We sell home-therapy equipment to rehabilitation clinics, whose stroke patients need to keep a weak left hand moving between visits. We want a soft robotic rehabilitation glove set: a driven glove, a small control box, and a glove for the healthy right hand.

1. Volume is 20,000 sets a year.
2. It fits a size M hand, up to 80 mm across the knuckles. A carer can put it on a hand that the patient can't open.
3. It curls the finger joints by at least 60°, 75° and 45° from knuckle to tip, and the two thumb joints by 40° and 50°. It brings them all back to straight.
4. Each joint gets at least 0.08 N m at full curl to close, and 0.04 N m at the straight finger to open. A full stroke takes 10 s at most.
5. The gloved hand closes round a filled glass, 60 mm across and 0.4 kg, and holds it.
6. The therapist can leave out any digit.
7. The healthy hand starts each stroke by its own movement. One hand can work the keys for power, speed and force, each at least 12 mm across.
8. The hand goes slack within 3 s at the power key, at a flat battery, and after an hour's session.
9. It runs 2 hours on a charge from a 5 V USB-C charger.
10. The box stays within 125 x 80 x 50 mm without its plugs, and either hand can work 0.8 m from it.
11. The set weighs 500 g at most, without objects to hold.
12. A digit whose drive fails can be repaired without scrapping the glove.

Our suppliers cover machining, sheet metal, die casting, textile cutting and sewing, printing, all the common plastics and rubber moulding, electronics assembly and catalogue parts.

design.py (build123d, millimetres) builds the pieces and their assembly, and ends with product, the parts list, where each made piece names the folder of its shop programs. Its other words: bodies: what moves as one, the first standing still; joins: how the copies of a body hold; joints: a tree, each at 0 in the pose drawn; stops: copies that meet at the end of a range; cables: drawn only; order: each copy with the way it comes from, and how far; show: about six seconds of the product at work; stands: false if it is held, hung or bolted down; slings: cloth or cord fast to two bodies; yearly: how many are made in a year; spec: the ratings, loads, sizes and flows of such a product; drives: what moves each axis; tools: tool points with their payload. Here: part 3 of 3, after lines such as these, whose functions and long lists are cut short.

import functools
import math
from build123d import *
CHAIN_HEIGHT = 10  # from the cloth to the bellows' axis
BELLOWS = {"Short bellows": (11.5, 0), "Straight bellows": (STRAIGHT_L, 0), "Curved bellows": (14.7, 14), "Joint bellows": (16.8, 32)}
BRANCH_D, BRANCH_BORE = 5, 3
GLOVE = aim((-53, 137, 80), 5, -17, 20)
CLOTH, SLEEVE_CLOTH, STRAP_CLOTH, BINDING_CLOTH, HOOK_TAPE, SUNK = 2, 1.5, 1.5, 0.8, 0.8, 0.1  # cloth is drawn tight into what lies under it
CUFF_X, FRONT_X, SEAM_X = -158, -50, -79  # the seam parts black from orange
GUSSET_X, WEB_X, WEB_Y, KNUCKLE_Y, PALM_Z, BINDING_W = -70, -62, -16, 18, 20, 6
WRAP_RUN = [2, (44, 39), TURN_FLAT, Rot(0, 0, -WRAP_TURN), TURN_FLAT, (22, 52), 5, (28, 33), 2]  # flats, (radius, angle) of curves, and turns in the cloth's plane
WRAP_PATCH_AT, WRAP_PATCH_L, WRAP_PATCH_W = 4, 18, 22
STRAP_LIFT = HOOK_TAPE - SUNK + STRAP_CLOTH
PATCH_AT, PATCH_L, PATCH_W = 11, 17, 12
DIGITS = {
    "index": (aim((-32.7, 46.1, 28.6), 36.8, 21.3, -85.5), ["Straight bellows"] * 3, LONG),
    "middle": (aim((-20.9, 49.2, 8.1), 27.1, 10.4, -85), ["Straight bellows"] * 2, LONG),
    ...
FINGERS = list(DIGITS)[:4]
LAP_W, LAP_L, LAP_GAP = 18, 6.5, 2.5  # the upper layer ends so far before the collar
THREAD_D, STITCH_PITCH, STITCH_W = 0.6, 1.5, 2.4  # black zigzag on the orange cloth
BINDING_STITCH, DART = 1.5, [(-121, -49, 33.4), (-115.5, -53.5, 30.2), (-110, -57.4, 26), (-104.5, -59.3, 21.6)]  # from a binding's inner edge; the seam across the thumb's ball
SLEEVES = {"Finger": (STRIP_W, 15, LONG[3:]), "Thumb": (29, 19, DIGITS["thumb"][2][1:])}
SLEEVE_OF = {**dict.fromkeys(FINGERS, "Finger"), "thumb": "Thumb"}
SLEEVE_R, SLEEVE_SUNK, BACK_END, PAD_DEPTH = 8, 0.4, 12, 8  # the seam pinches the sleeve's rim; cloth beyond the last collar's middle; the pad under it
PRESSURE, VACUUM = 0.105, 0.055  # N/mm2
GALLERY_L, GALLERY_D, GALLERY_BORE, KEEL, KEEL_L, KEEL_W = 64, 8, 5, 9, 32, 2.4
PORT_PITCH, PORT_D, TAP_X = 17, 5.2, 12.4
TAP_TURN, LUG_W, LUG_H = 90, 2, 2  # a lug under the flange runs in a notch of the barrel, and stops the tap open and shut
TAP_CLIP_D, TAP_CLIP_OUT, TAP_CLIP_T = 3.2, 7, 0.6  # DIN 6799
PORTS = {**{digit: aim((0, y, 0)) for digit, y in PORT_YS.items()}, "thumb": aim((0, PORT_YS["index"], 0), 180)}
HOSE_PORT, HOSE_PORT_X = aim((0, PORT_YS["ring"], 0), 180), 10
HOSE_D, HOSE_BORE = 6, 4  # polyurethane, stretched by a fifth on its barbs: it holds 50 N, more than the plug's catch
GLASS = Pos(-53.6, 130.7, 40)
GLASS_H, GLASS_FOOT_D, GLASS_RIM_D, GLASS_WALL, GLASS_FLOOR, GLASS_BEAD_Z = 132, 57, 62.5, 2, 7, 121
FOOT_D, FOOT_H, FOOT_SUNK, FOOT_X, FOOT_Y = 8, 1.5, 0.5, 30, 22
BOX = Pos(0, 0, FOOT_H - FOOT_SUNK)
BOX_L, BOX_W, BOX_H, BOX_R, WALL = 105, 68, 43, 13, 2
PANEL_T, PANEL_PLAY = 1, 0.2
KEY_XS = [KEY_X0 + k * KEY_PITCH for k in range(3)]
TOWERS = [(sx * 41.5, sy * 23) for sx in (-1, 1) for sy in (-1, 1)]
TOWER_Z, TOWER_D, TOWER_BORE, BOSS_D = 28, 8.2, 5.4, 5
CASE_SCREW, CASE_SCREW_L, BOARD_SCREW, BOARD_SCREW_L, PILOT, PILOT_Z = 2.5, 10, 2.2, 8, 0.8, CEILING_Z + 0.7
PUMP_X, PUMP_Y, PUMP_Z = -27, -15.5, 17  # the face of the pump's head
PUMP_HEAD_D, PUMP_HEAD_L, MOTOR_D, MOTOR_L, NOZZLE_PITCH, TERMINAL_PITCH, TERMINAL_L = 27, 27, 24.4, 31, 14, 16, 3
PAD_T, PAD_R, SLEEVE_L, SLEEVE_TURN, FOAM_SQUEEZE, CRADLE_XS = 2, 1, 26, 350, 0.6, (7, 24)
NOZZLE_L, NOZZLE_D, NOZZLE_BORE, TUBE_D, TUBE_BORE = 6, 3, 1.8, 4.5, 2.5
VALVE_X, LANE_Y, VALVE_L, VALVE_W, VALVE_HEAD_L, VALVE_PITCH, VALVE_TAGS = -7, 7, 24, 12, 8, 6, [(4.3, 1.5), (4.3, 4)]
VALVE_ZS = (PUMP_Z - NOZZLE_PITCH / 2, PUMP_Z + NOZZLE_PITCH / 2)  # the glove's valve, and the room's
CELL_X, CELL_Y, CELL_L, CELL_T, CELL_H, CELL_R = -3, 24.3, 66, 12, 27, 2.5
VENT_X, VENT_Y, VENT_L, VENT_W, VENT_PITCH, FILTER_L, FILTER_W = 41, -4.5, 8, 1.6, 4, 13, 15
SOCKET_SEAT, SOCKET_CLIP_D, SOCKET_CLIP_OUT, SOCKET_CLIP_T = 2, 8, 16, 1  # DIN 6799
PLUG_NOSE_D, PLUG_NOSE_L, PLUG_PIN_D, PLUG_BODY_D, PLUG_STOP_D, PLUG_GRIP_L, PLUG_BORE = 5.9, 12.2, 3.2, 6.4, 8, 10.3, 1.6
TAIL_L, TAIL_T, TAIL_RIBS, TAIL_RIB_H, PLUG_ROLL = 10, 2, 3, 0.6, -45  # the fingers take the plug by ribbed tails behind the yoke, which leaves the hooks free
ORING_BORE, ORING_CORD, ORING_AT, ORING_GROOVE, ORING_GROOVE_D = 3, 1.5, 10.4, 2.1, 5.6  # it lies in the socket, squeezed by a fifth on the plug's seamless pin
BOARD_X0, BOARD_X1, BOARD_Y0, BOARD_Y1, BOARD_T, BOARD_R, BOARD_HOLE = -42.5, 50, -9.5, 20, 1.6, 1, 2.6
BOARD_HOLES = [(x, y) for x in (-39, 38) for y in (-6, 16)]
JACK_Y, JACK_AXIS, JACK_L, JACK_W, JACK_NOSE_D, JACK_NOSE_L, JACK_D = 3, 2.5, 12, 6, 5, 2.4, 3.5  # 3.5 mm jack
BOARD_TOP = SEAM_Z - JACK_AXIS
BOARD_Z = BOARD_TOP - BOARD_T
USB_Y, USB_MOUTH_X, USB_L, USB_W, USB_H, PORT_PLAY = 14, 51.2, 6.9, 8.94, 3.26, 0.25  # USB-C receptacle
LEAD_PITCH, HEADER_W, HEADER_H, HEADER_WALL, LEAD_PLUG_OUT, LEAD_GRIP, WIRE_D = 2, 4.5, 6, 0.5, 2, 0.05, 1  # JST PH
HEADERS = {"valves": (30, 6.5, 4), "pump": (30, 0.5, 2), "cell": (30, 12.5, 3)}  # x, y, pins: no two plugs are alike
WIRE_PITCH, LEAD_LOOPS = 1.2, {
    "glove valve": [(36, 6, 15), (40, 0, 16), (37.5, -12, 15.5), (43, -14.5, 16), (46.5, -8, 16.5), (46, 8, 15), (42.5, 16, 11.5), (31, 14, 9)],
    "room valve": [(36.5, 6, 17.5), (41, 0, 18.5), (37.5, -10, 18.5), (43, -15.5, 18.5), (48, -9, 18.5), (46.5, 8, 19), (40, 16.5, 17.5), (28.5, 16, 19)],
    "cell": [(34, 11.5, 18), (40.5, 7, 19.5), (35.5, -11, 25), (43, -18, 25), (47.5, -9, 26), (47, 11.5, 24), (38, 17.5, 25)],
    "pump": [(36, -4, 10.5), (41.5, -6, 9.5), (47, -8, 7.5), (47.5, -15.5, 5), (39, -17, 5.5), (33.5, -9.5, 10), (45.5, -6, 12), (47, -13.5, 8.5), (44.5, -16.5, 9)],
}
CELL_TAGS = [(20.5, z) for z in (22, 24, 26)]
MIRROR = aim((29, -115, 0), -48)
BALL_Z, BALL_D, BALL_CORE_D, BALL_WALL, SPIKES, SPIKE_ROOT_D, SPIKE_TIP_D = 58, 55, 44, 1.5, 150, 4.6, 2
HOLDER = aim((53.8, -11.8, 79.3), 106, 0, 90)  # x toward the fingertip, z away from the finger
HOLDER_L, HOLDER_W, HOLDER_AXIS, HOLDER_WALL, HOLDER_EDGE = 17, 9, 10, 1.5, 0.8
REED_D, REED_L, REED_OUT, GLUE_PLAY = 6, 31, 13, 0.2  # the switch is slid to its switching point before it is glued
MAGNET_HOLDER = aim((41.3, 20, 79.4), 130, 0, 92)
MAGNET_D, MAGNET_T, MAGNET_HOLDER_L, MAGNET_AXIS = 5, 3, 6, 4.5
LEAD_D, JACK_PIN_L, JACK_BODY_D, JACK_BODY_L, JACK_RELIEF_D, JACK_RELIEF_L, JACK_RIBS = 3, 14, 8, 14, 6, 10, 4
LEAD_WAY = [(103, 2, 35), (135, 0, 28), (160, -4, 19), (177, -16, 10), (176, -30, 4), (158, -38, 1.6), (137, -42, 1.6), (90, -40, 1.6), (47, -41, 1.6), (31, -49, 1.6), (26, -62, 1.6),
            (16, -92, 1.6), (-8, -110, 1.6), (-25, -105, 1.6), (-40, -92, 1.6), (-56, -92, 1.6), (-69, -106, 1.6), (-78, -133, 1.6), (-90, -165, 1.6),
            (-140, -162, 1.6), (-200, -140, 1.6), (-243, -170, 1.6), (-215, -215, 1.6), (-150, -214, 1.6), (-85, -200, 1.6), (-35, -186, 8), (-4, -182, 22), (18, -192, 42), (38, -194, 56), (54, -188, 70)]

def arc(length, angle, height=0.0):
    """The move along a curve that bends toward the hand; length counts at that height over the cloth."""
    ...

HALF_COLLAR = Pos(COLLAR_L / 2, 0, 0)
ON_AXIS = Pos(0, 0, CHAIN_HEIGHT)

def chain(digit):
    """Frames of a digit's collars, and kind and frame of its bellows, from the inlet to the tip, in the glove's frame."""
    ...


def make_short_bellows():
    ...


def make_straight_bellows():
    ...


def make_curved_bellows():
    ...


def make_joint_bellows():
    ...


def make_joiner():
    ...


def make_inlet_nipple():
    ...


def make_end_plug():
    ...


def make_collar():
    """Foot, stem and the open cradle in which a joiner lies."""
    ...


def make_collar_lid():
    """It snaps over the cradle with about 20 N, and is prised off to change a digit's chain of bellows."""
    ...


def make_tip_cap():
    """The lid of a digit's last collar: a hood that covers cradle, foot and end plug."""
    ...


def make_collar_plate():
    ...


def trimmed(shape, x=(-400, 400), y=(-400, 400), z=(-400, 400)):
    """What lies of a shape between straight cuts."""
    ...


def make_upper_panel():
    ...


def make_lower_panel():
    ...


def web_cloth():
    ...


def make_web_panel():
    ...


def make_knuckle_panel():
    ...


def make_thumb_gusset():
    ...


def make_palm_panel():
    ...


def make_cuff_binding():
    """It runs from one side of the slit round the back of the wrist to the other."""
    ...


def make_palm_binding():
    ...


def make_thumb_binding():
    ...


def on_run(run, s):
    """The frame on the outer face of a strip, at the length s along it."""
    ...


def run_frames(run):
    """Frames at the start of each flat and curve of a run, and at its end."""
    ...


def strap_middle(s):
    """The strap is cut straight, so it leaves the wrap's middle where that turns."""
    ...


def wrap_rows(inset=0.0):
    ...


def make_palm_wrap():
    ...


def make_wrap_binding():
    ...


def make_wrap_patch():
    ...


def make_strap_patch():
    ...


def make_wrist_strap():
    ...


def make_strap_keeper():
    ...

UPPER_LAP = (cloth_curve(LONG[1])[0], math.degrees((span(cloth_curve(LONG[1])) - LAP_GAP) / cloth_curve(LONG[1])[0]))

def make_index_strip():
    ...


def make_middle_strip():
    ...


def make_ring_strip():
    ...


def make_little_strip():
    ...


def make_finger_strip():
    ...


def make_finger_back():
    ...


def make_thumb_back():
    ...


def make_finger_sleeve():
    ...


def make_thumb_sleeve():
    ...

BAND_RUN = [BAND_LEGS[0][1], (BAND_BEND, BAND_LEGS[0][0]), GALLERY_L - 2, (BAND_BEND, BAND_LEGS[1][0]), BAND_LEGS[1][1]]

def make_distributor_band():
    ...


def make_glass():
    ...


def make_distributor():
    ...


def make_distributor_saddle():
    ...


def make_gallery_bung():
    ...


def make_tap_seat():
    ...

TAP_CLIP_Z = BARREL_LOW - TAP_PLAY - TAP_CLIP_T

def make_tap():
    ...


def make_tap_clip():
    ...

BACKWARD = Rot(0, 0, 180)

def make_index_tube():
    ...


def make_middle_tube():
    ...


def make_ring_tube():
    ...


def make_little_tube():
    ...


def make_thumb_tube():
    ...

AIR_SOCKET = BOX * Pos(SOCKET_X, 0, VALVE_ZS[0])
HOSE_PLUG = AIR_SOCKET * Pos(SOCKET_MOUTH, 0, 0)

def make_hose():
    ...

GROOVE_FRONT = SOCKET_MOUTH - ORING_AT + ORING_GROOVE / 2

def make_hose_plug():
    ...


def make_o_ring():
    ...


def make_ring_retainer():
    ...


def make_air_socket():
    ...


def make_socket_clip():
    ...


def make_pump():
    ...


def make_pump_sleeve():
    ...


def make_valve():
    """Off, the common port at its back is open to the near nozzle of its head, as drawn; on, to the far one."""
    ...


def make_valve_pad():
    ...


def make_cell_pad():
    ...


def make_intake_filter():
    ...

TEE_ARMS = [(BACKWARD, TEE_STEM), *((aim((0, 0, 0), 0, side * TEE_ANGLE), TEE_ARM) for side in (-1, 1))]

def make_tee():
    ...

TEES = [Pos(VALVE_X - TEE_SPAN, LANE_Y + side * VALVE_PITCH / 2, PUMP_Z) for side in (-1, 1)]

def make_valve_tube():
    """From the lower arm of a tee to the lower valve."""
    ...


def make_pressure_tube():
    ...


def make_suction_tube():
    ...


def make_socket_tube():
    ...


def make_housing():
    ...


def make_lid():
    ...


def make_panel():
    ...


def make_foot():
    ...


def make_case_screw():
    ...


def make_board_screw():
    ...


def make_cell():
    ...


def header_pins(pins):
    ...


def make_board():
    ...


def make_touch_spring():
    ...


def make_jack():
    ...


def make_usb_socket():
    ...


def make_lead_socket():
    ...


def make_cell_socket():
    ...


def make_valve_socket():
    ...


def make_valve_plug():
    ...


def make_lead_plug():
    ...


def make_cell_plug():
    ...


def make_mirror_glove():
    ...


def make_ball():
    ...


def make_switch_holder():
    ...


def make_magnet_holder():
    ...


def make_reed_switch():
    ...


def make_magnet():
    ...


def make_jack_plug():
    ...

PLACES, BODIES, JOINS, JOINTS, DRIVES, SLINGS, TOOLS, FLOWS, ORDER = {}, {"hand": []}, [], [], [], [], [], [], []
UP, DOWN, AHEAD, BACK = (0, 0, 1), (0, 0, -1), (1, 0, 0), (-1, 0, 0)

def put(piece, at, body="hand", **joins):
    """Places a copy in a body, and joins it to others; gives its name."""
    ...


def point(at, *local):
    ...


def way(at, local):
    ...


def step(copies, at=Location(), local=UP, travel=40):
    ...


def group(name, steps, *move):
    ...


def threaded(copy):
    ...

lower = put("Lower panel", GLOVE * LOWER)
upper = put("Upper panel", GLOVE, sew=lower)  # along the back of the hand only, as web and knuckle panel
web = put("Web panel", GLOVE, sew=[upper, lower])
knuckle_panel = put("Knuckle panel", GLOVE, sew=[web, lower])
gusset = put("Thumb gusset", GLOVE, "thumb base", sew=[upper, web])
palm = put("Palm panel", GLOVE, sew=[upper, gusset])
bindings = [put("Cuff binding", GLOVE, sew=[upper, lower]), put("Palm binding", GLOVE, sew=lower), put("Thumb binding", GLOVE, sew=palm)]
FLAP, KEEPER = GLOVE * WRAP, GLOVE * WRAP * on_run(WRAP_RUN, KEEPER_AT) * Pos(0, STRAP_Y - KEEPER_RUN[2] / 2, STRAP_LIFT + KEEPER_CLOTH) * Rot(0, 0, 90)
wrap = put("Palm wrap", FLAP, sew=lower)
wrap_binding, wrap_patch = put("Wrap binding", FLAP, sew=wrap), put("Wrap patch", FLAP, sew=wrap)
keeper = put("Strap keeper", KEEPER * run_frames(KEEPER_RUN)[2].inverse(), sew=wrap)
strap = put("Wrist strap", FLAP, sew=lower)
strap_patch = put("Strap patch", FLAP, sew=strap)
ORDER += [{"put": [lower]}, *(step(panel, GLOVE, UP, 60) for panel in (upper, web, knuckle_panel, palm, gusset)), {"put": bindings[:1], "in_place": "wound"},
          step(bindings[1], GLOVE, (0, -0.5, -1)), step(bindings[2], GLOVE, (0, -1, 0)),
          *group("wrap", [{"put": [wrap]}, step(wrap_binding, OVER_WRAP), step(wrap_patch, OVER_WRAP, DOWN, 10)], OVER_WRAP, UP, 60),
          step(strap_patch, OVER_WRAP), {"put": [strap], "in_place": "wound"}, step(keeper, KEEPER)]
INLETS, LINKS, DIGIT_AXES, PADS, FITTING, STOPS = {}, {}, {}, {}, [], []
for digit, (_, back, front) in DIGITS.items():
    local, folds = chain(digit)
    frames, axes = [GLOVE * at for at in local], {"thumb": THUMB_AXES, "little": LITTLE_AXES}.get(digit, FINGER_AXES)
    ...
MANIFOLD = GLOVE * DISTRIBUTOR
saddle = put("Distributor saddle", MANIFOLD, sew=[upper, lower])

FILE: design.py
distributor = put("Distributor", MANIFOLD, press=saddle)
bungs = [MANIFOLD * Pos(0, side * GALLERY_L / 2, 0) * Rot(-90 * side, 0, 0) for side in (-1, 1)]
band = put("Distributor band", MANIFOLD * Pos(0, 1 - GALLERY_L / 2, GALLERY_D / 2 + STRAP_CLOTH) * Rot(0, 0, 90) * run_frames(BAND_RUN)[2].inverse(), sew=[upper, lower])
tap_steps = [{"put": [distributor]}, *(step(put("Gallery bung", at, weld=distributor), at, UP, 15) for at in bungs)]
for digit, port in PORTS.items():
    at = MANIFOLD * port * Pos(TAP_X, 0, 0)
    seat = put("Tap seat", at, press=distributor)
    tap = put("Tap", at, f"{digit} tap")
    clip = put("Tap clip", at * Pos(0, 0, TAP_CLIP_Z) * BACKWARD, f"{digit} tap")
    JOINTS.append({"name": f"{digit} tap", "type": "hinge", "on": "hand", "moves": f"{digit} tap", "at": point(at), "axis": way(at, UP), "range": [0, TAP_TURN], "holds_by": [seat, tap]})
    STOPS += [{"joint": f"{digit} tap", "at": end, "between": [tap, distributor]} for end in (0, TAP_TURN)]
    tap_steps += [step(seat, at, UP, 20), step(tap, at, UP, 20), step(clip, at, AHEAD, 20)]
    FLOWS.append({"of": "air", "bar": 10 * PRESSURE, "in": point(MANIFOLD * HOSE_PORT, HOSE_PORT_X, 0, 0), "out": point(GLOVE * chain(digit)[0][-1] * ON_AXIS),
                  "open": {f"{digit} tap": 0}, "shut": {f"{digit} tap": TAP_TURN}, "bore": 1.2})
ORDER += [step(saddle, MANIFOLD), *group("distributor", tap_steps, MANIFOLD, UP, 60), step(band, MANIFOLD, UP, 60), *FITTING]
ORDER += [threaded(put(f"{digit.capitalize()} tube", GLOVE, press=[distributor, INLETS[digit]])) for digit in DIGITS]

# Pump box: air side
housing = put("Housing", BOX)
intake = put("Intake filter", BOX * Pos(VENT_X, VENT_Y, WALL), glue=housing)
air_socket = put("Air socket", AIR_SOCKET)
socket_clip = put("Socket clip", AIR_SOCKET * Pos(-SOCKET_SEAT, 0, 0) * Rot(0, -90, 0) * BACKWARD)
pump = put("Pump", BOX * Pos(PUMP_X, PUMP_Y, PUMP_Z))
pump_sleeve = put("Pump sleeve", BOX * Pos(PUMP_X + PUMP_HEAD_L + 2, PUMP_Y, PUMP_Z) * Rot(-85, 0, 0), glue=pump)
floor_pad = put("Valve pad", BOX * Pos(VALVE_X + VALVE_L / 2, LANE_Y, WALL), glue=housing)
glove_valve = put("Valve", BOX * Pos(VALVE_X, LANE_Y, VALVE_ZS[0]), glue=floor_pad)
valve_pad = put("Valve pad", BOX * Pos(VALVE_X + VALVE_L / 2, LANE_Y, PUMP_Z - PAD_T / 2), glue=glove_valve)
room_valve = put("Valve", BOX * Pos(VALVE_X, LANE_Y, VALVE_ZS[1]), glue=valve_pad)
air_steps = [{"put": [glove_valve]}, step(valve_pad), step(room_valve)]
for at, line in zip(TEES, ("Pressure tube", "Suction tube")):
    tee = put("Tee", BOX * at)
    low, high = (put("Valve tube", BOX * at * Rot(roll, 0, 0), press=[tee, valve]) for roll, valve in ((0, glove_valve), (180, room_valve)))
    air_steps += [step(low, BOX, BACK), step(tee, BOX * at * TEE_ARMS[1][0], BACK, 15), threaded(high), step(put(line, BOX, press=[pump, tee]), BOX, BACK)]
air_steps += group("pump", [{"put": [pump]}, step(pump_sleeve, BOX, AHEAD)], BOX, AHEAD, 80)
socket_tube = put("Socket tube", BOX, press=[glove_valve, air_socket])
cell_pad = put("Cell pad", BOX * Pos(CELL_X, CELL_Y, WALL), glue=housing)
cell = put("Cell", BOX * Pos(CELL_X, CELL_Y, WALL + PAD_T), glue=cell_pad)
top_pad = put("Cell pad", BOX * Pos(CELL_X, CELL_Y, WALL + PAD_T + CELL_H), glue=cell)
o_ring = put("O-ring", HOSE_PLUG * Pos(-ORING_AT, 0, 0) * Rot(0, 90, 0), press=air_socket)
retainer = put("Ring retainer", AIR_SOCKET * Pos(GROOVE_FRONT, 0, 0), weld=air_socket)
socket_steps = [{"put": [air_socket]}, step(o_ring, BOX, AHEAD, 20), step(retainer, BOX, AHEAD, 20)]
box_steps = [{"put": [housing]}, *group("socket", socket_steps, BOX, AHEAD), step(socket_clip), step([intake, floor_pad, cell_pad]), *group("air", air_steps, BOX, UP, 50), threaded(socket_tube), step(cell), step(top_pad)]
# With both valves off, as drawn, the hose is open to the room's port; the pump's outlet opens into the same passage
FLOWS.append({"of": "air", "bar": 10 * PRESSURE, "in": point(HOSE_PLUG, PLUG_GRIP_L, 0, 0), "out": point(BOX, VALVE_X + VALVE_L + NOZZLE_L - 1, LANE_Y, VALVE_ZS[1]), "bore": 1.4})

# Pump box: board and lid
lid = put("Lid", BOX)
board = put("Board", BOX * Pos(0, 0, BOARD_Z))
JACK = BOX * Pos(BOARD_X1, JACK_Y, BOARD_TOP)
jack = put("Jack", JACK, solder=board)
usb = put("USB socket", BOX * Pos(USB_MOUTH_X, USB_Y, BOARD_TOP), solder=board)
springs = [put("Touch spring", BOX * Pos(x, 0, BOARD_TOP), solder=board) for x in KEY_XS]
PLUG_KINDS = {2: "Lead", 3: "Cell", 4: "Valve"}
sockets = [put(f"{PLUG_KINDS[pins]} socket", BOX * Pos(x, y, BOARD_Z), solder=board) for x, y, pins in HEADERS.values()]
plugs = [put(f"{PLUG_KINDS[pins]} plug", BOX * Pos(x, y, BOARD_Z), press=socket) for (x, y, pins), socket in zip(HEADERS.values(), sockets)]
board_screws = [put("Board screw", BOX * Pos(x, y, BOARD_Z) * Rot(180, 0, 0)) for x, y in BOARD_HOLES]
case_screws = [put("Case screw", BOX * Pos(x, y, TOWER_Z - WALL) * Rot(180, 0, 0)) for x, y in TOWERS]
panel = put("Panel", BOX * Pos(0, 0, BOX_H - PANEL_T), glue=lid)
feet = [put("Foot", BOX * Pos(sx * FOOT_X, sy * FOOT_Y, FOOT_SUNK), glue=housing) for sx in (-1, 1) for sy in (-1, 1)]
board_steps = [{"put": [board]}, step([jack, usb, *springs]), step(sockets, BOX, DOWN)]
lid_steps = [{"put": [lid]}, *group("board", board_steps, BOX, DOWN), step(board_screws, BOX, DOWN), step(plugs, BOX, DOWN)]
box_steps += [*group("lid", lid_steps, BOX, UP), step(case_screws, BOX, DOWN, 50), step(panel), step(feet, BOX, DOWN, 10)]
ORDER += group("box", box_steps, BOX, UP, 60)

hose_plug = put("Hose plug", HOSE_PLUG * Rot(PLUG_ROLL, 0, 0), snap=air_socket)
ORDER += [step(hose_plug, BOX, AHEAD), threaded(put("Hose", Location(), press=[hose_plug, distributor]))]

mirror_glove = put("Mirror glove", MIRROR)
switch_holder = put("Switch holder", MIRROR * HOLDER, sew=mirror_glove)

REED = MIRROR * HOLDER * Pos(HOLDER_L + REED_OUT - REED_L, 0, HOLDER_AXIS)
reed = put("Reed switch", REED, glue=switch_holder)
magnet_holder = put("Magnet holder", MIRROR * MAGNET_HOLDER, sew=mirror_glove)
magnet = put("Magnet", MIRROR * MAGNET_HOLDER * Pos(1, 0, MAGNET_AXIS) * Rot(0, 90, 0), glue=magnet_holder)
JACK_PLUG = JACK * Pos(JACK_NOSE_L + 0.1, 0, JACK_AXIS)
jack_plug = put("Jack plug", JACK_PLUG, press=jack)  # the jack's contact springs hold it
ball = put("Ball", MIRROR * Pos(0, 0, BALL_Z))
glass = put("Glass", GLASS, "glass")
JOINTS.append({"name": "glass", "type": "slide", "on": "hand", "moves": "glass", "at": point(GLASS), "axis": UP, "range": [0, GLASS_H], "comes_out": True, "holds_by": [PADS["thumb"], glass]})
mirror_steps = [{"put": [mirror_glove]}, *group("switch", [{"put": [switch_holder]}, step(reed, REED, BACK)], MIRROR * HOLDER, UP),
                *group("magnet", [{"put": [magnet_holder]}, step(magnet, MIRROR * MAGNET_HOLDER, BACK, 10)], MIRROR * MAGNET_HOLDER, UP), step(ball, MIRROR, (-1, 0.3, -0.3), 90)]
ORDER += [*group("mirror", mirror_steps, MIRROR, UP, 120), step(jack_plug, BOX, AHEAD), step(glass, GLASS, UP, 150)]


def cable(d, finish, points, first, last, at=Location()):
    """A lead through points, with the ways in which it leaves and arrives."""
    spots = [Vector(*p) for p in points]
    ways = [Vector(*first), *(((b - a).normalized() + (c - b).normalized()).normalized() for a, b, c in zip(spots, spots[1:], spots[2:])), Vector(*last)]
    return {"d": d, "finish": finish, "through": [["hand", point(at, *p), way(at, tuple(w))] for p, w in zip(spots, ways)]}


def lead(name, unit, first_pin, tags):
    """The wires from neighbouring pins of a plug under the board, round their loop, to their tags."""
    x, y, pins = HEADERS[unit]
    return [cable(WIRE_D, f"{colour} plastic", [(x + header_pins(pins)[first_pin + k], y, BOARD_Z - HEADER_H - LEAD_PLUG_OUT), *(Vector(spot) + (0, 0, k * WIRE_PITCH) for spot in LEAD_LOOPS[name]), tag], DOWN, BACK, BOX)
            for k, (colour, tag) in enumerate(zip(("red", "black", "yellow"), tags))]


TAG_X, BRUSH_X = VALVE_X + VALVE_L + TERMINAL_L, PUMP_X + PUMP_HEAD_L + MOTOR_L + TERMINAL_L
WIRES = [wire for name, pin, height in zip(("glove valve", "room valve"), (0, 2), VALVE_ZS) for wire in lead(name, "valves", pin, [(TAG_X, LANE_Y + y, height + z) for y, z in VALVE_TAGS])]
WIRES += lead("pump", "pump", 0, [(BRUSH_X, PUMP_Y, PUMP_Z + side * TERMINAL_PITCH / 2) for side in (-1, 1)])
WIRES += lead("cell", "cell", 0, [(CELL_X + CELL_L / 2, y, z) for y, z in CELL_TAGS])
SENSOR_LEAD = cable(LEAD_D, "black rubber", [point(JACK_PLUG, JACK_BODY_L + JACK_RELIEF_L, 0, 0), *LEAD_WAY, point(REED)], AHEAD, way(REED, AHEAD))


def thread(stitches, colour="black"):
    """Sewing thread through (body, frame on the seam, y, z)."""
    return {"d": THREAD_D, "finish": f"{colour} fabric", "through": [[body, point(at, 0, y, z), way(at, AHEAD)] for body, at, y, z in stitches]}


def zigzag(marks):
    """Thread that crosses an edge to and fro; marks are (body, frame with x along the edge and y out of the cloth)."""
    return thread([(body, at, *((-0.1, 0) if n % 2 else (-STITCH_W, 0.15))) for n, (body, at) in enumerate(marks)])


def digit_seam(digit):
    """The zigzag along one edge of a digit's backing, round its tip and back along the other edge; it holds the sleeve."""
    frames, folds = chain(digit)
    first, half = len(DIGITS[digit][1]) + (digit == "thumb"), SLEEVES[SLEEVE_OF[digit]][0] / 2
    along = []
    for k in range(first, len(folds)):
        start, (length, angle) = folds[k][1], BELLOWS[folds[k][0]]
        count = round((length - math.radians(angle) * CHAIN_HEIGHT) / STITCH_PITCH)
        along += [(k, frames[k] * Pos(n * STITCH_PITCH, 0, 0)) for n in (0, 1)]
        along += [(k + (2 * n > count), start * arc(n * length / count, n * angle / count, CHAIN_HEIGHT)) for n in range(count + 1)]
        along += [(k + 1, frames[k + 1] * Pos(-STITCH_PITCH, 0, 0))] * (half < BACK_END or k + 1 < len(folds))
    count = round(math.pi * half / STITCH_PITCH)
    tip = [(len(folds), frames[-1] * Pos(BACK_END - half, 0, 0) * Rot(0, 0, -180 * n / count)) for n in range(count + 1)]
    seam = along + tip + [(k, at * BACKWARD) for k, at in along[::-1]]
    return zigzag([(LINKS[digit][k], GLOVE * at * Pos(0, half, 0)) for k, at in seam])


def thumb_seam():
    """The zigzag across the root of the thumb's backing."""
    mouth, width = chain("thumb")[0][-1 - len(SLEEVES["Thumb"][2])], SLEEVES["Thumb"][0]
    return zigzag([("thumb base", GLOVE * mouth * Rot(0, 0, 90) * Pos(n * STITCH_PITCH - width / 2, 0, 0)) for n in range(round(width / STITCH_PITCH) + 1)])


def panel_seam(panel, x, inward):
    """The zigzag along a panel's edge at x; it reaches into the panel the way inward."""
    edge = max((e for e in panel.edges() if abs(e.center().X - x) < 0.01), key=lambda e: e.length)
    count = round(edge.length / STITCH_PITCH)
    planes = [Plane(edge @ (n / count), x_dir=edge % (n / count), z_dir=(inward, 0, 0)) for n in range(count + 1)]
    return thread([("hand", GLOVE * plane.location, 0, STITCH_W * (n % 2 - 0.25 * (x == SEAM_X))) for n, plane in enumerate(planes)])


def top_stitch(points, lift):
    """A straight seam through (s, y) on the wrap's run."""
    return cable(THREAD_D, "dark grey fabric", spots := [point(FLAP * on_run(WRAP_RUN, s), 0, y, lift) for s, y in points], *(tuple((Vector(*spots[k + 1]) - Vector(*spots[k])).normalized()) for k in (0, -2)))


def box_stitch():
    """The seam that holds the hook patch under the strap's round end."""
    along = [PATCH_AT + 0.5 + k * (PATCH_L - 1) / 4 for k in range(5)]
    sides = [[(s, strap_middle(s) + side * (PATCH_W - 1) / 2) for s in along[::side]] for side in (1, -1)]
    return top_stitch([*sides[0], *sides[1], sides[0][0]], STRAP_LIFT + SUNK)


def binding_stitch():
    """The seam that holds the wrap's binding."""
    rows = wrap_rows(BINDING_W - 1.5)
    return top_stitch([(s, y0) for s, y0, _ in rows[::-1]] + [(s, y1) for s, _, y1 in rows], BINDING_CLOTH - SUNK)


def straight_seam(spots):
    """A straight stitch on the glove's body."""
    return cable(THREAD_D, "dark grey fabric", spots, *(tuple((Vector(*spots[k + 1]) - Vector(*spots[k])).normalized()) for k in (0, -2)), GLOVE)


def tape_seam(tape, x):
    """The seam that holds a binding of the body, at x."""
    edge = max((e for e in trimmed(tape, x=(-400, x)).edges() if abs(e.center().X - x) < 0.01), key=lambda e: e.length)
    count = math.ceil(edge.length / 5)
    return straight_seam([tuple(edge @ (n / count)) for n in range(count + 1)])


def lap_seam(digit, k):
    """The two rows that hold the lap behind a finger's collar k."""
    at, half = GLOVE * chain(digit)[0][k] * HALF_COLLAR.inverse(), LAP_W / 2 - 1
    rows = [at * arc(-back, -math.degrees(back / UPPER_LAP[0])) * Rot(0, 0, turn) for back, turn in ((LAP_GAP + LAP_L / 2, 90), (LAP_GAP + LAP_L, -90))]
    return [thread([(LINKS[digit][k], row * Pos(side * half, 0, 0), 0, 0) for side in (-1, 1)]) for row in rows]


SEAMS = [*map(digit_seam, DIGITS), thumb_seam(), panel_seam(web_cloth(), SEAM_X, 1), panel_seam(trimmed(web_cloth(), y=(WEB_Y, KNUCKLE_Y)), WEB_X, -1), box_stitch(), binding_stitch()]
SEAMS += [straight_seam(DART), tape_seam(make_cuff_binding(), CUFF_X + BINDING_W - BINDING_STITCH), *(tape_seam(tape, FRONT_X - BINDING_W + BINDING_STITCH) for tape in (make_palm_binding(), make_thumb_binding()))]
SEAMS += [row for digit in FINGERS for k in (-4, -2) for row in lap_seam(digit, k)]


def stroke(opened, seconds):
    """All digits together, by a share of the way from the grip to the open hand; under 0 the hand closes further."""
    return {"move": {joint: round(-opened * drawn, 1) for axes in DIGIT_AXES.values() for joint, drawn in axes.items()}, "seconds": seconds}


if __name__ == "__main__":

    def copies(name, piece):
        return [at * piece for at in PLACES[name]]

    assembly = Compound(children=[
        *copies("Lower panel", make_lower_panel()),  # Lower panel
        *copies("Upper panel", make_upper_panel()),  # Upper panel
        *copies("Web panel", make_web_panel()),  # Web panel
        *copies("Knuckle panel", make_knuckle_panel()),  # Knuckle panel
        *copies("Thumb gusset", make_thumb_gusset()),  # Thumb gusset
        *copies("Palm panel", make_palm_panel()),  # Palm panel
        *copies("Cuff binding", make_cuff_binding()),  # Cuff binding
        *copies("Palm binding", make_palm_binding()),  # Palm binding
        *copies("Thumb binding", make_thumb_binding()),  # Thumb binding
        *copies("Palm wrap", make_palm_wrap()),  # Palm wrap
        *copies("Wrap binding", make_wrap_binding()),  # Wrap binding
        *copies("Wrap patch", make_wrap_patch()),  # Wrap patch
        *copies("Wrist strap", make_wrist_strap()),  # Wrist strap
        *copies("Strap patch", make_strap_patch()),  # Strap patch
        *copies("Strap keeper", make_strap_keeper()),  # Strap keeper
        *copies("Index strip", make_index_strip()),  # Index strip
        *copies("Middle strip", make_middle_strip()),  # Middle strip
        *copies("Ring strip", make_ring_strip()),  # Ring strip
        *copies("Little strip", make_little_strip()),  # Little strip
        *copies("Finger strip", make_finger_strip()),  # Finger strip
        *copies("Finger back", make_finger_back()),  # Finger back
        *copies("Finger sleeve", make_finger_sleeve()),  # Finger sleeve
        *copies("Thumb back", make_thumb_back()),  # Thumb back
        *copies("Thumb sleeve", make_thumb_sleeve()),  # Thumb sleeve
        *copies("Collar", make_collar()),  # Collar
        *copies("Collar plate", make_collar_plate()),  # Collar plate
        *copies("Collar lid", make_collar_lid()),  # Collar lid
        *copies("Tip cap", make_tip_cap()),  # Tip cap
        *copies("Inlet nipple", make_inlet_nipple()),  # Inlet nipple
        *copies("Joiner", make_joiner()),  # Joiner
        *copies("End plug", make_end_plug()),  # End plug
        *copies("Short bellows", make_short_bellows()),  # Short bellows
        *copies("Straight bellows", make_straight_bellows()),  # Straight bellows
        *copies("Curved bellows", make_curved_bellows()),  # Curved bellows
        *copies("Joint bellows", make_joint_bellows()),  # Joint bellows
        *copies("Distributor", make_distributor()),  # Distributor
        *copies("Distributor saddle", make_distributor_saddle()),  # Distributor saddle
        *copies("Gallery bung", make_gallery_bung()),  # Gallery bung
        *copies("Distributor band", make_distributor_band()),  # Distributor band
        *copies("Tap", make_tap()),  # Tap
        *copies("Tap seat", make_tap_seat()),  # Tap seat
        *copies("Tap clip", make_tap_clip()),  # Tap clip
        *copies("Index tube", make_index_tube()),  # Index tube
        *copies("Middle tube", make_middle_tube()),  # Middle tube
        *copies("Ring tube", make_ring_tube()),  # Ring tube
        *copies("Little tube", make_little_tube()),  # Little tube
        *copies("Thumb tube", make_thumb_tube()),  # Thumb tube
        *copies("Hose", make_hose()),  # Hose
        *copies("Hose plug", make_hose_plug()),  # Hose plug
        *copies("O-ring", make_o_ring()),  # O-ring
        *copies("Housing", make_housing()),  # Housing
        *copies("Lid", make_lid()),  # Lid
        *copies("Panel", make_panel()),  # Panel
        *copies("Foot", make_foot()),  # Foot
        *copies("Case screw", make_case_screw()),  # Case screw
        *copies("Intake filter", make_intake_filter()),  # Intake filter
        *copies("Air socket", make_air_socket()),  # Air socket
        *copies("Socket clip", make_socket_clip()),  # Socket clip
        *copies("Ring retainer", make_ring_retainer()),  # Ring retainer
        *copies("Pump", make_pump()),  # Pump
        *copies("Pump sleeve", make_pump_sleeve()),  # Pump sleeve
        *copies("Valve", make_valve()),  # Valve
        *copies("Valve pad", make_valve_pad()),  # Valve pad
        *copies("Valve tube", make_valve_tube()),  # Valve tube
        *copies("Suction tube", make_suction_tube()),  # Suction tube
        *copies("Pressure tube", make_pressure_tube()),  # Pressure tube
        *copies("Socket tube", make_socket_tube()),  # Socket tube
        *copies("Tee", make_tee()),  # Tee
        *copies("Cell", make_cell()),  # Cell
        *copies("Cell pad", make_cell_pad()),  # Cell pad
        *copies("Board", make_board()),  # Board
        *copies("Board screw", make_board_screw()),  # Board screw
        *copies("Touch spring", make_touch_spring()),  # Touch spring
        *copies("Jack", make_jack()),  # Jack
        *copies("USB socket", make_usb_socket()),  # USB socket
        *copies("Lead socket", make_lead_socket()),  # Lead socket
        *copies("Cell socket", make_cell_socket()),  # Cell socket
        *copies("Valve socket", make_valve_socket()),  # Valve socket
        *copies("Valve plug", make_valve_plug()),  # Valve plug
        *copies("Lead plug", make_lead_plug()),  # Lead plug
        *copies("Cell plug", make_cell_plug()),  # Cell plug
        *copies("Mirror glove", make_mirror_glove()),  # Mirror glove
        *copies("Switch holder", make_switch_holder()),  # Switch holder
        *copies("Reed switch", make_reed_switch()),  # Reed switch
        *copies("Magnet holder", make_magnet_holder()),  # Magnet holder
        *copies("Magnet", make_magnet()),  # Magnet
        *copies("Jack plug", make_jack_plug()),  # Jack plug
        *copies("Ball", make_ball()),  # Ball
        *copies("Glass", make_glass()),  # Glass
    ])


def made(names, material, finish, **more):
    return {name: {"folder": name.lower().replace(" ", "_"), "material": material, "finish": finish, **more} for name in names}


def bought(what, material, finish, **more):
    return {"bought": what, "material": material, "finish": finish, **more}


BLACK, ORANGE, BLACK_CLOTH, ORANGE_CLOTH = "#18181a plastic", "#ea7420 plastic", "#1b1c1d fabric", "#f58220 fabric"

product = {
    "name": "Pneumatic hand rehabilitation glove with pump box and mirror glove",
    "yearly": 20000,
    "pieces": {
        # the cloth is neoprene laminated with jersey, black outside with a loop face
        **made(["Lower panel", "Upper panel", "Thumb gusset", "Palm panel", "Palm wrap", "Wrist strap", "Strap keeper"], "fabric", BLACK_CLOTH),
        **made(["Web panel", "Knuckle panel", "Finger strip", "Distributor band"], "fabric", ORANGE_CLOTH),
        **made([*(f"{digit.capitalize()} strip" for digit in FINGERS), *(f"{kind} {side}" for kind in SLEEVES for side in ("back", "sleeve"))], "fabric", ORANGE_CLOTH),
        # the bellows are of a soft grade of polyethylene, a polyolefin elastomer of 90 Shore A and 40 N/mm2
        **made(BELLOWS, "LDPE", BLACK, flexible=True),
        **made(["Distributor saddle"], "TPE", "black rubber"),
        **made(["Collar", "Collar plate", "Collar lid", "Tip cap", "Inlet nipple", "Joiner", "End plug"], "HDPE", "#242427 plastic"),
        **made(["Distributor", "Gallery bung"], "PA6", "#242427 plastic"),
        **made(["Switch holder", "Magnet holder"], "ABS", BLACK),
        **made(["Tap"], "acetal (POM)", "white plastic"),
        **made(["Tap seat"], "silicone", "white rubber"),
        **made(["Hose plug"], "acetal (POM)", BLACK),
        **made(["Air socket", "Ring retainer"], "PA6", BLACK),
        **made(["Housing", "Lid"], "ABS", ORANGE),
        **made(["Panel"], "acrylic", "#4c4c4e plastic"),
        **made(["Pump sleeve", "Valve pad", "Cell pad", "Intake filter"], "foam", "dark grey foam"),
        **made(["Touch spring"], "spring steel", "nickel"),
        **made(["Board"], "FR4", "green"),
        **{f"{edge} binding": bought(f"elastic binding tape, {BINDING_W} mm wide", "fabric", "#2a2b2d fabric") for edge in ("Cuff", "Palm", "Thumb", "Wrap")},
        "Wrap patch": bought(f"hook tape, {WRAP_PATCH_W} x {WRAP_PATCH_L}", "fabric", BLACK_CLOTH),
        "Strap patch": bought(f"hook tape, {PATCH_W} x {PATCH_L}", "fabric", BLACK_CLOTH),
        **{f"{digit.capitalize()} tube": bought("silicone tube 3 x 5", "silicone", "black rubber", tube=BRANCH_D) for digit in DIGITS},
        **{f"{name} tube": bought("silicone tube 2.5 x 4.5", "silicone", "white rubber", tube=TUBE_D) for name in ("Valve", "Suction", "Pressure", "Socket")},
        "Hose": bought("polyurethane air hose 4 x 6, 85 Shore A", "TPU", "black rubber", tube=HOSE_D),
        "Tee": bought("Y hose connector, 3 mm", "PP", "white plastic"),
        "Tap clip": {"bought": f"DIN6799 {TAP_CLIP_D}"},
        "O-ring": {"bought": f"ORING {ORING_BORE}x{ORING_CORD}", "material": "rubber NBR"},
        "Socket clip": {"bought": f"DIN6799 {SOCKET_CLIP_D}"},
        "Foot": {"bought": "FOOT 8x1.5"},
        "Case screw": {"bought": f"TAPPING {CASE_SCREW}x{CASE_SCREW_L}"},
        "Board screw": {"bought": f"TAPPING {BOARD_SCREW}x{BOARD_SCREW_L}"},
        "Pump": bought("diaphragm air pump with 370 motor, 3.7 V 2.2 W, 2.5 L/min, pressure-limited to +110 kPa, -55 kPa", "mild steel S235", "zinc steel", grams=62),
        "Valve": bought("miniature three-way solenoid air valve, 3.7 V 0.7 W, -60 to +120 kPa, with common, normally open and normally closed nozzle", "mild steel S235", "zinc steel", grams=14),
        "Cell": bought("lithium polymer cell 3.7 V 2400 mAh with protection board and thermistor", "aluminium 3003-H14", "aluminium", grams=44),
        "Jack": bought("3.5 mm jack socket PJ-320", "PA6", BLACK, grams=0.6),
        "USB socket": bought("USB-C receptacle, 6 pins, 5 V 2 A", "stainless steel 304", "stainless steel", grams=0.5),
        "Lead socket": bought("JST PH header, 2 pins, 2 A", "PA6", "white plastic"),
        "Cell socket": bought("JST PH header, 3 pins, 2 A", "PA6", "white plastic"),
        "Valve socket": bought("JST PH header, 4 pins, 2 A", "PA6", "white plastic"),
        "Valve plug": bought("JST PH plug, 4 pins, keyed", "PA6", "white plastic"),
        "Lead plug": bought("JST PH plug, 2 pins, keyed", "PA6", "white plastic"),
        "Cell plug": bought("JST PH plug, 3 pins, keyed", "PA6", "white plastic"),
        "Mirror glove": bought("machine-knitted stretch glove, size M", "fabric", "#151617 fabric", grams=18),
        "Reed switch": bought("potted reed proximity switch 6 x 31, 10 W", "ABS", BLACK, grams=2),
        "Magnet": {"bought": f"MAGNET {MAGNET_D}x{MAGNET_T}"},
        "Jack plug": bought("moulded 3.5 mm jack plug of the sensor lead", "PVC", BLACK, grams=3),
        "Ball": bought("spiked massage ball, 55 mm", "PVC", "#ff5a1e plastic", grams=20, prop=True),
        "Glass": bought("unbreakable drinking tumbler, 300 ml", "PP", "clear", prop=True),
    },
    "bodies": BODIES,
    "joins": JOINS,
    "joints": JOINTS,
    "stops": STOPS,
    "slings": SLINGS,
    # A bellows pulls with 5.7 N, of which its folds take 1.1 N at the straight finger: rated is the torque left there. Peak is that of its 10.9 N push at the grip
    "drives": DRIVES,
    "tools": TOOLS,
    # Rails: VBUS, 5 V 2 A from the USB-C socket J1, feeds the charger U1 (0.8 A). VBAT is 3.7 V 2 A from the protected cell on BT1 through the fuse F1.
    # From it, behind the filter R25, the regulator U4 gives VKEY, 2.8 V 1 mA, to the power key U3 alone, and U5 gives VLOGIC, 2.8 V 5 mA, to the controller U2.
    # VRUN, 3.7 V 0.8 A (1.7 A at start), is VBAT behind the switch Q4, and feeds pump, valves and the red lamp.
    # Pump motor, 0.6 A running and 1.5 A at start or stall: fuse F2 (1.1 A, against a short), Q1 with D1, shunt R20, plug J4, its red and black wire.
    # Glove valve, 0.19 A: Q2 with D2, J5 pins 1 and 2. Room valve, 0.19 A: Q3 with D3, J5 pins 3 and 4. Each has a red and a black wire.
    # Cell and its thermistor: three wires to BT1. Reed switch: sensor lead and jack J2, read by U2. Force and speed key: two springs, read by U2.
    # The power key has a touch latch of its own, U3, which opens Q4 whatever U2 does, and does so by itself after an hour, as R26 sets it. R23 makes it start off; U2 only reads it, through R24.
    # The pump's current rises with its pressure: U2 reads it at R20, and ends a stroke at the set force however many taps are open
    # A valve joins its common port, the glove or the room, to the pump's outlet when off, and to its inlet when on.
    # Closing: room valve and pump on. Opening: glove valve and pump on. Holding: the valve stays on, and the pump stops.
    # Without power the glove is open to the room through both valves and past the pump, so pressure and vacuum are both gone in a second. A shut tap opens its own digit to the room.
    "cables": [SENSOR_LEAD, *WIRES, *SEAMS],
    "order": ORDER,
    "show": [stroke(1, 1.2), stroke(0, 1.2), stroke(0.15, 0.3), {"move": {"glass": GLASS_H}, "seconds": 0.5},
             stroke(-0.25, 0.6), stroke(1, 1.3), stroke(0.15, 0.9), {"move": {"glass": 0}, "seconds": 0.5}, stroke(0, 0.3)],
    "spec": {"grams": 440, "volts": 3.7, "watts": 3, "run_hours": 2, "flows": FLOWS, "loads": [{"in": copy, "bar": 10 * PRESSURE} for copy in (distributor, "Joint bellows-1", air_socket)]},
    "stands": False,  # the gloves are worn
}
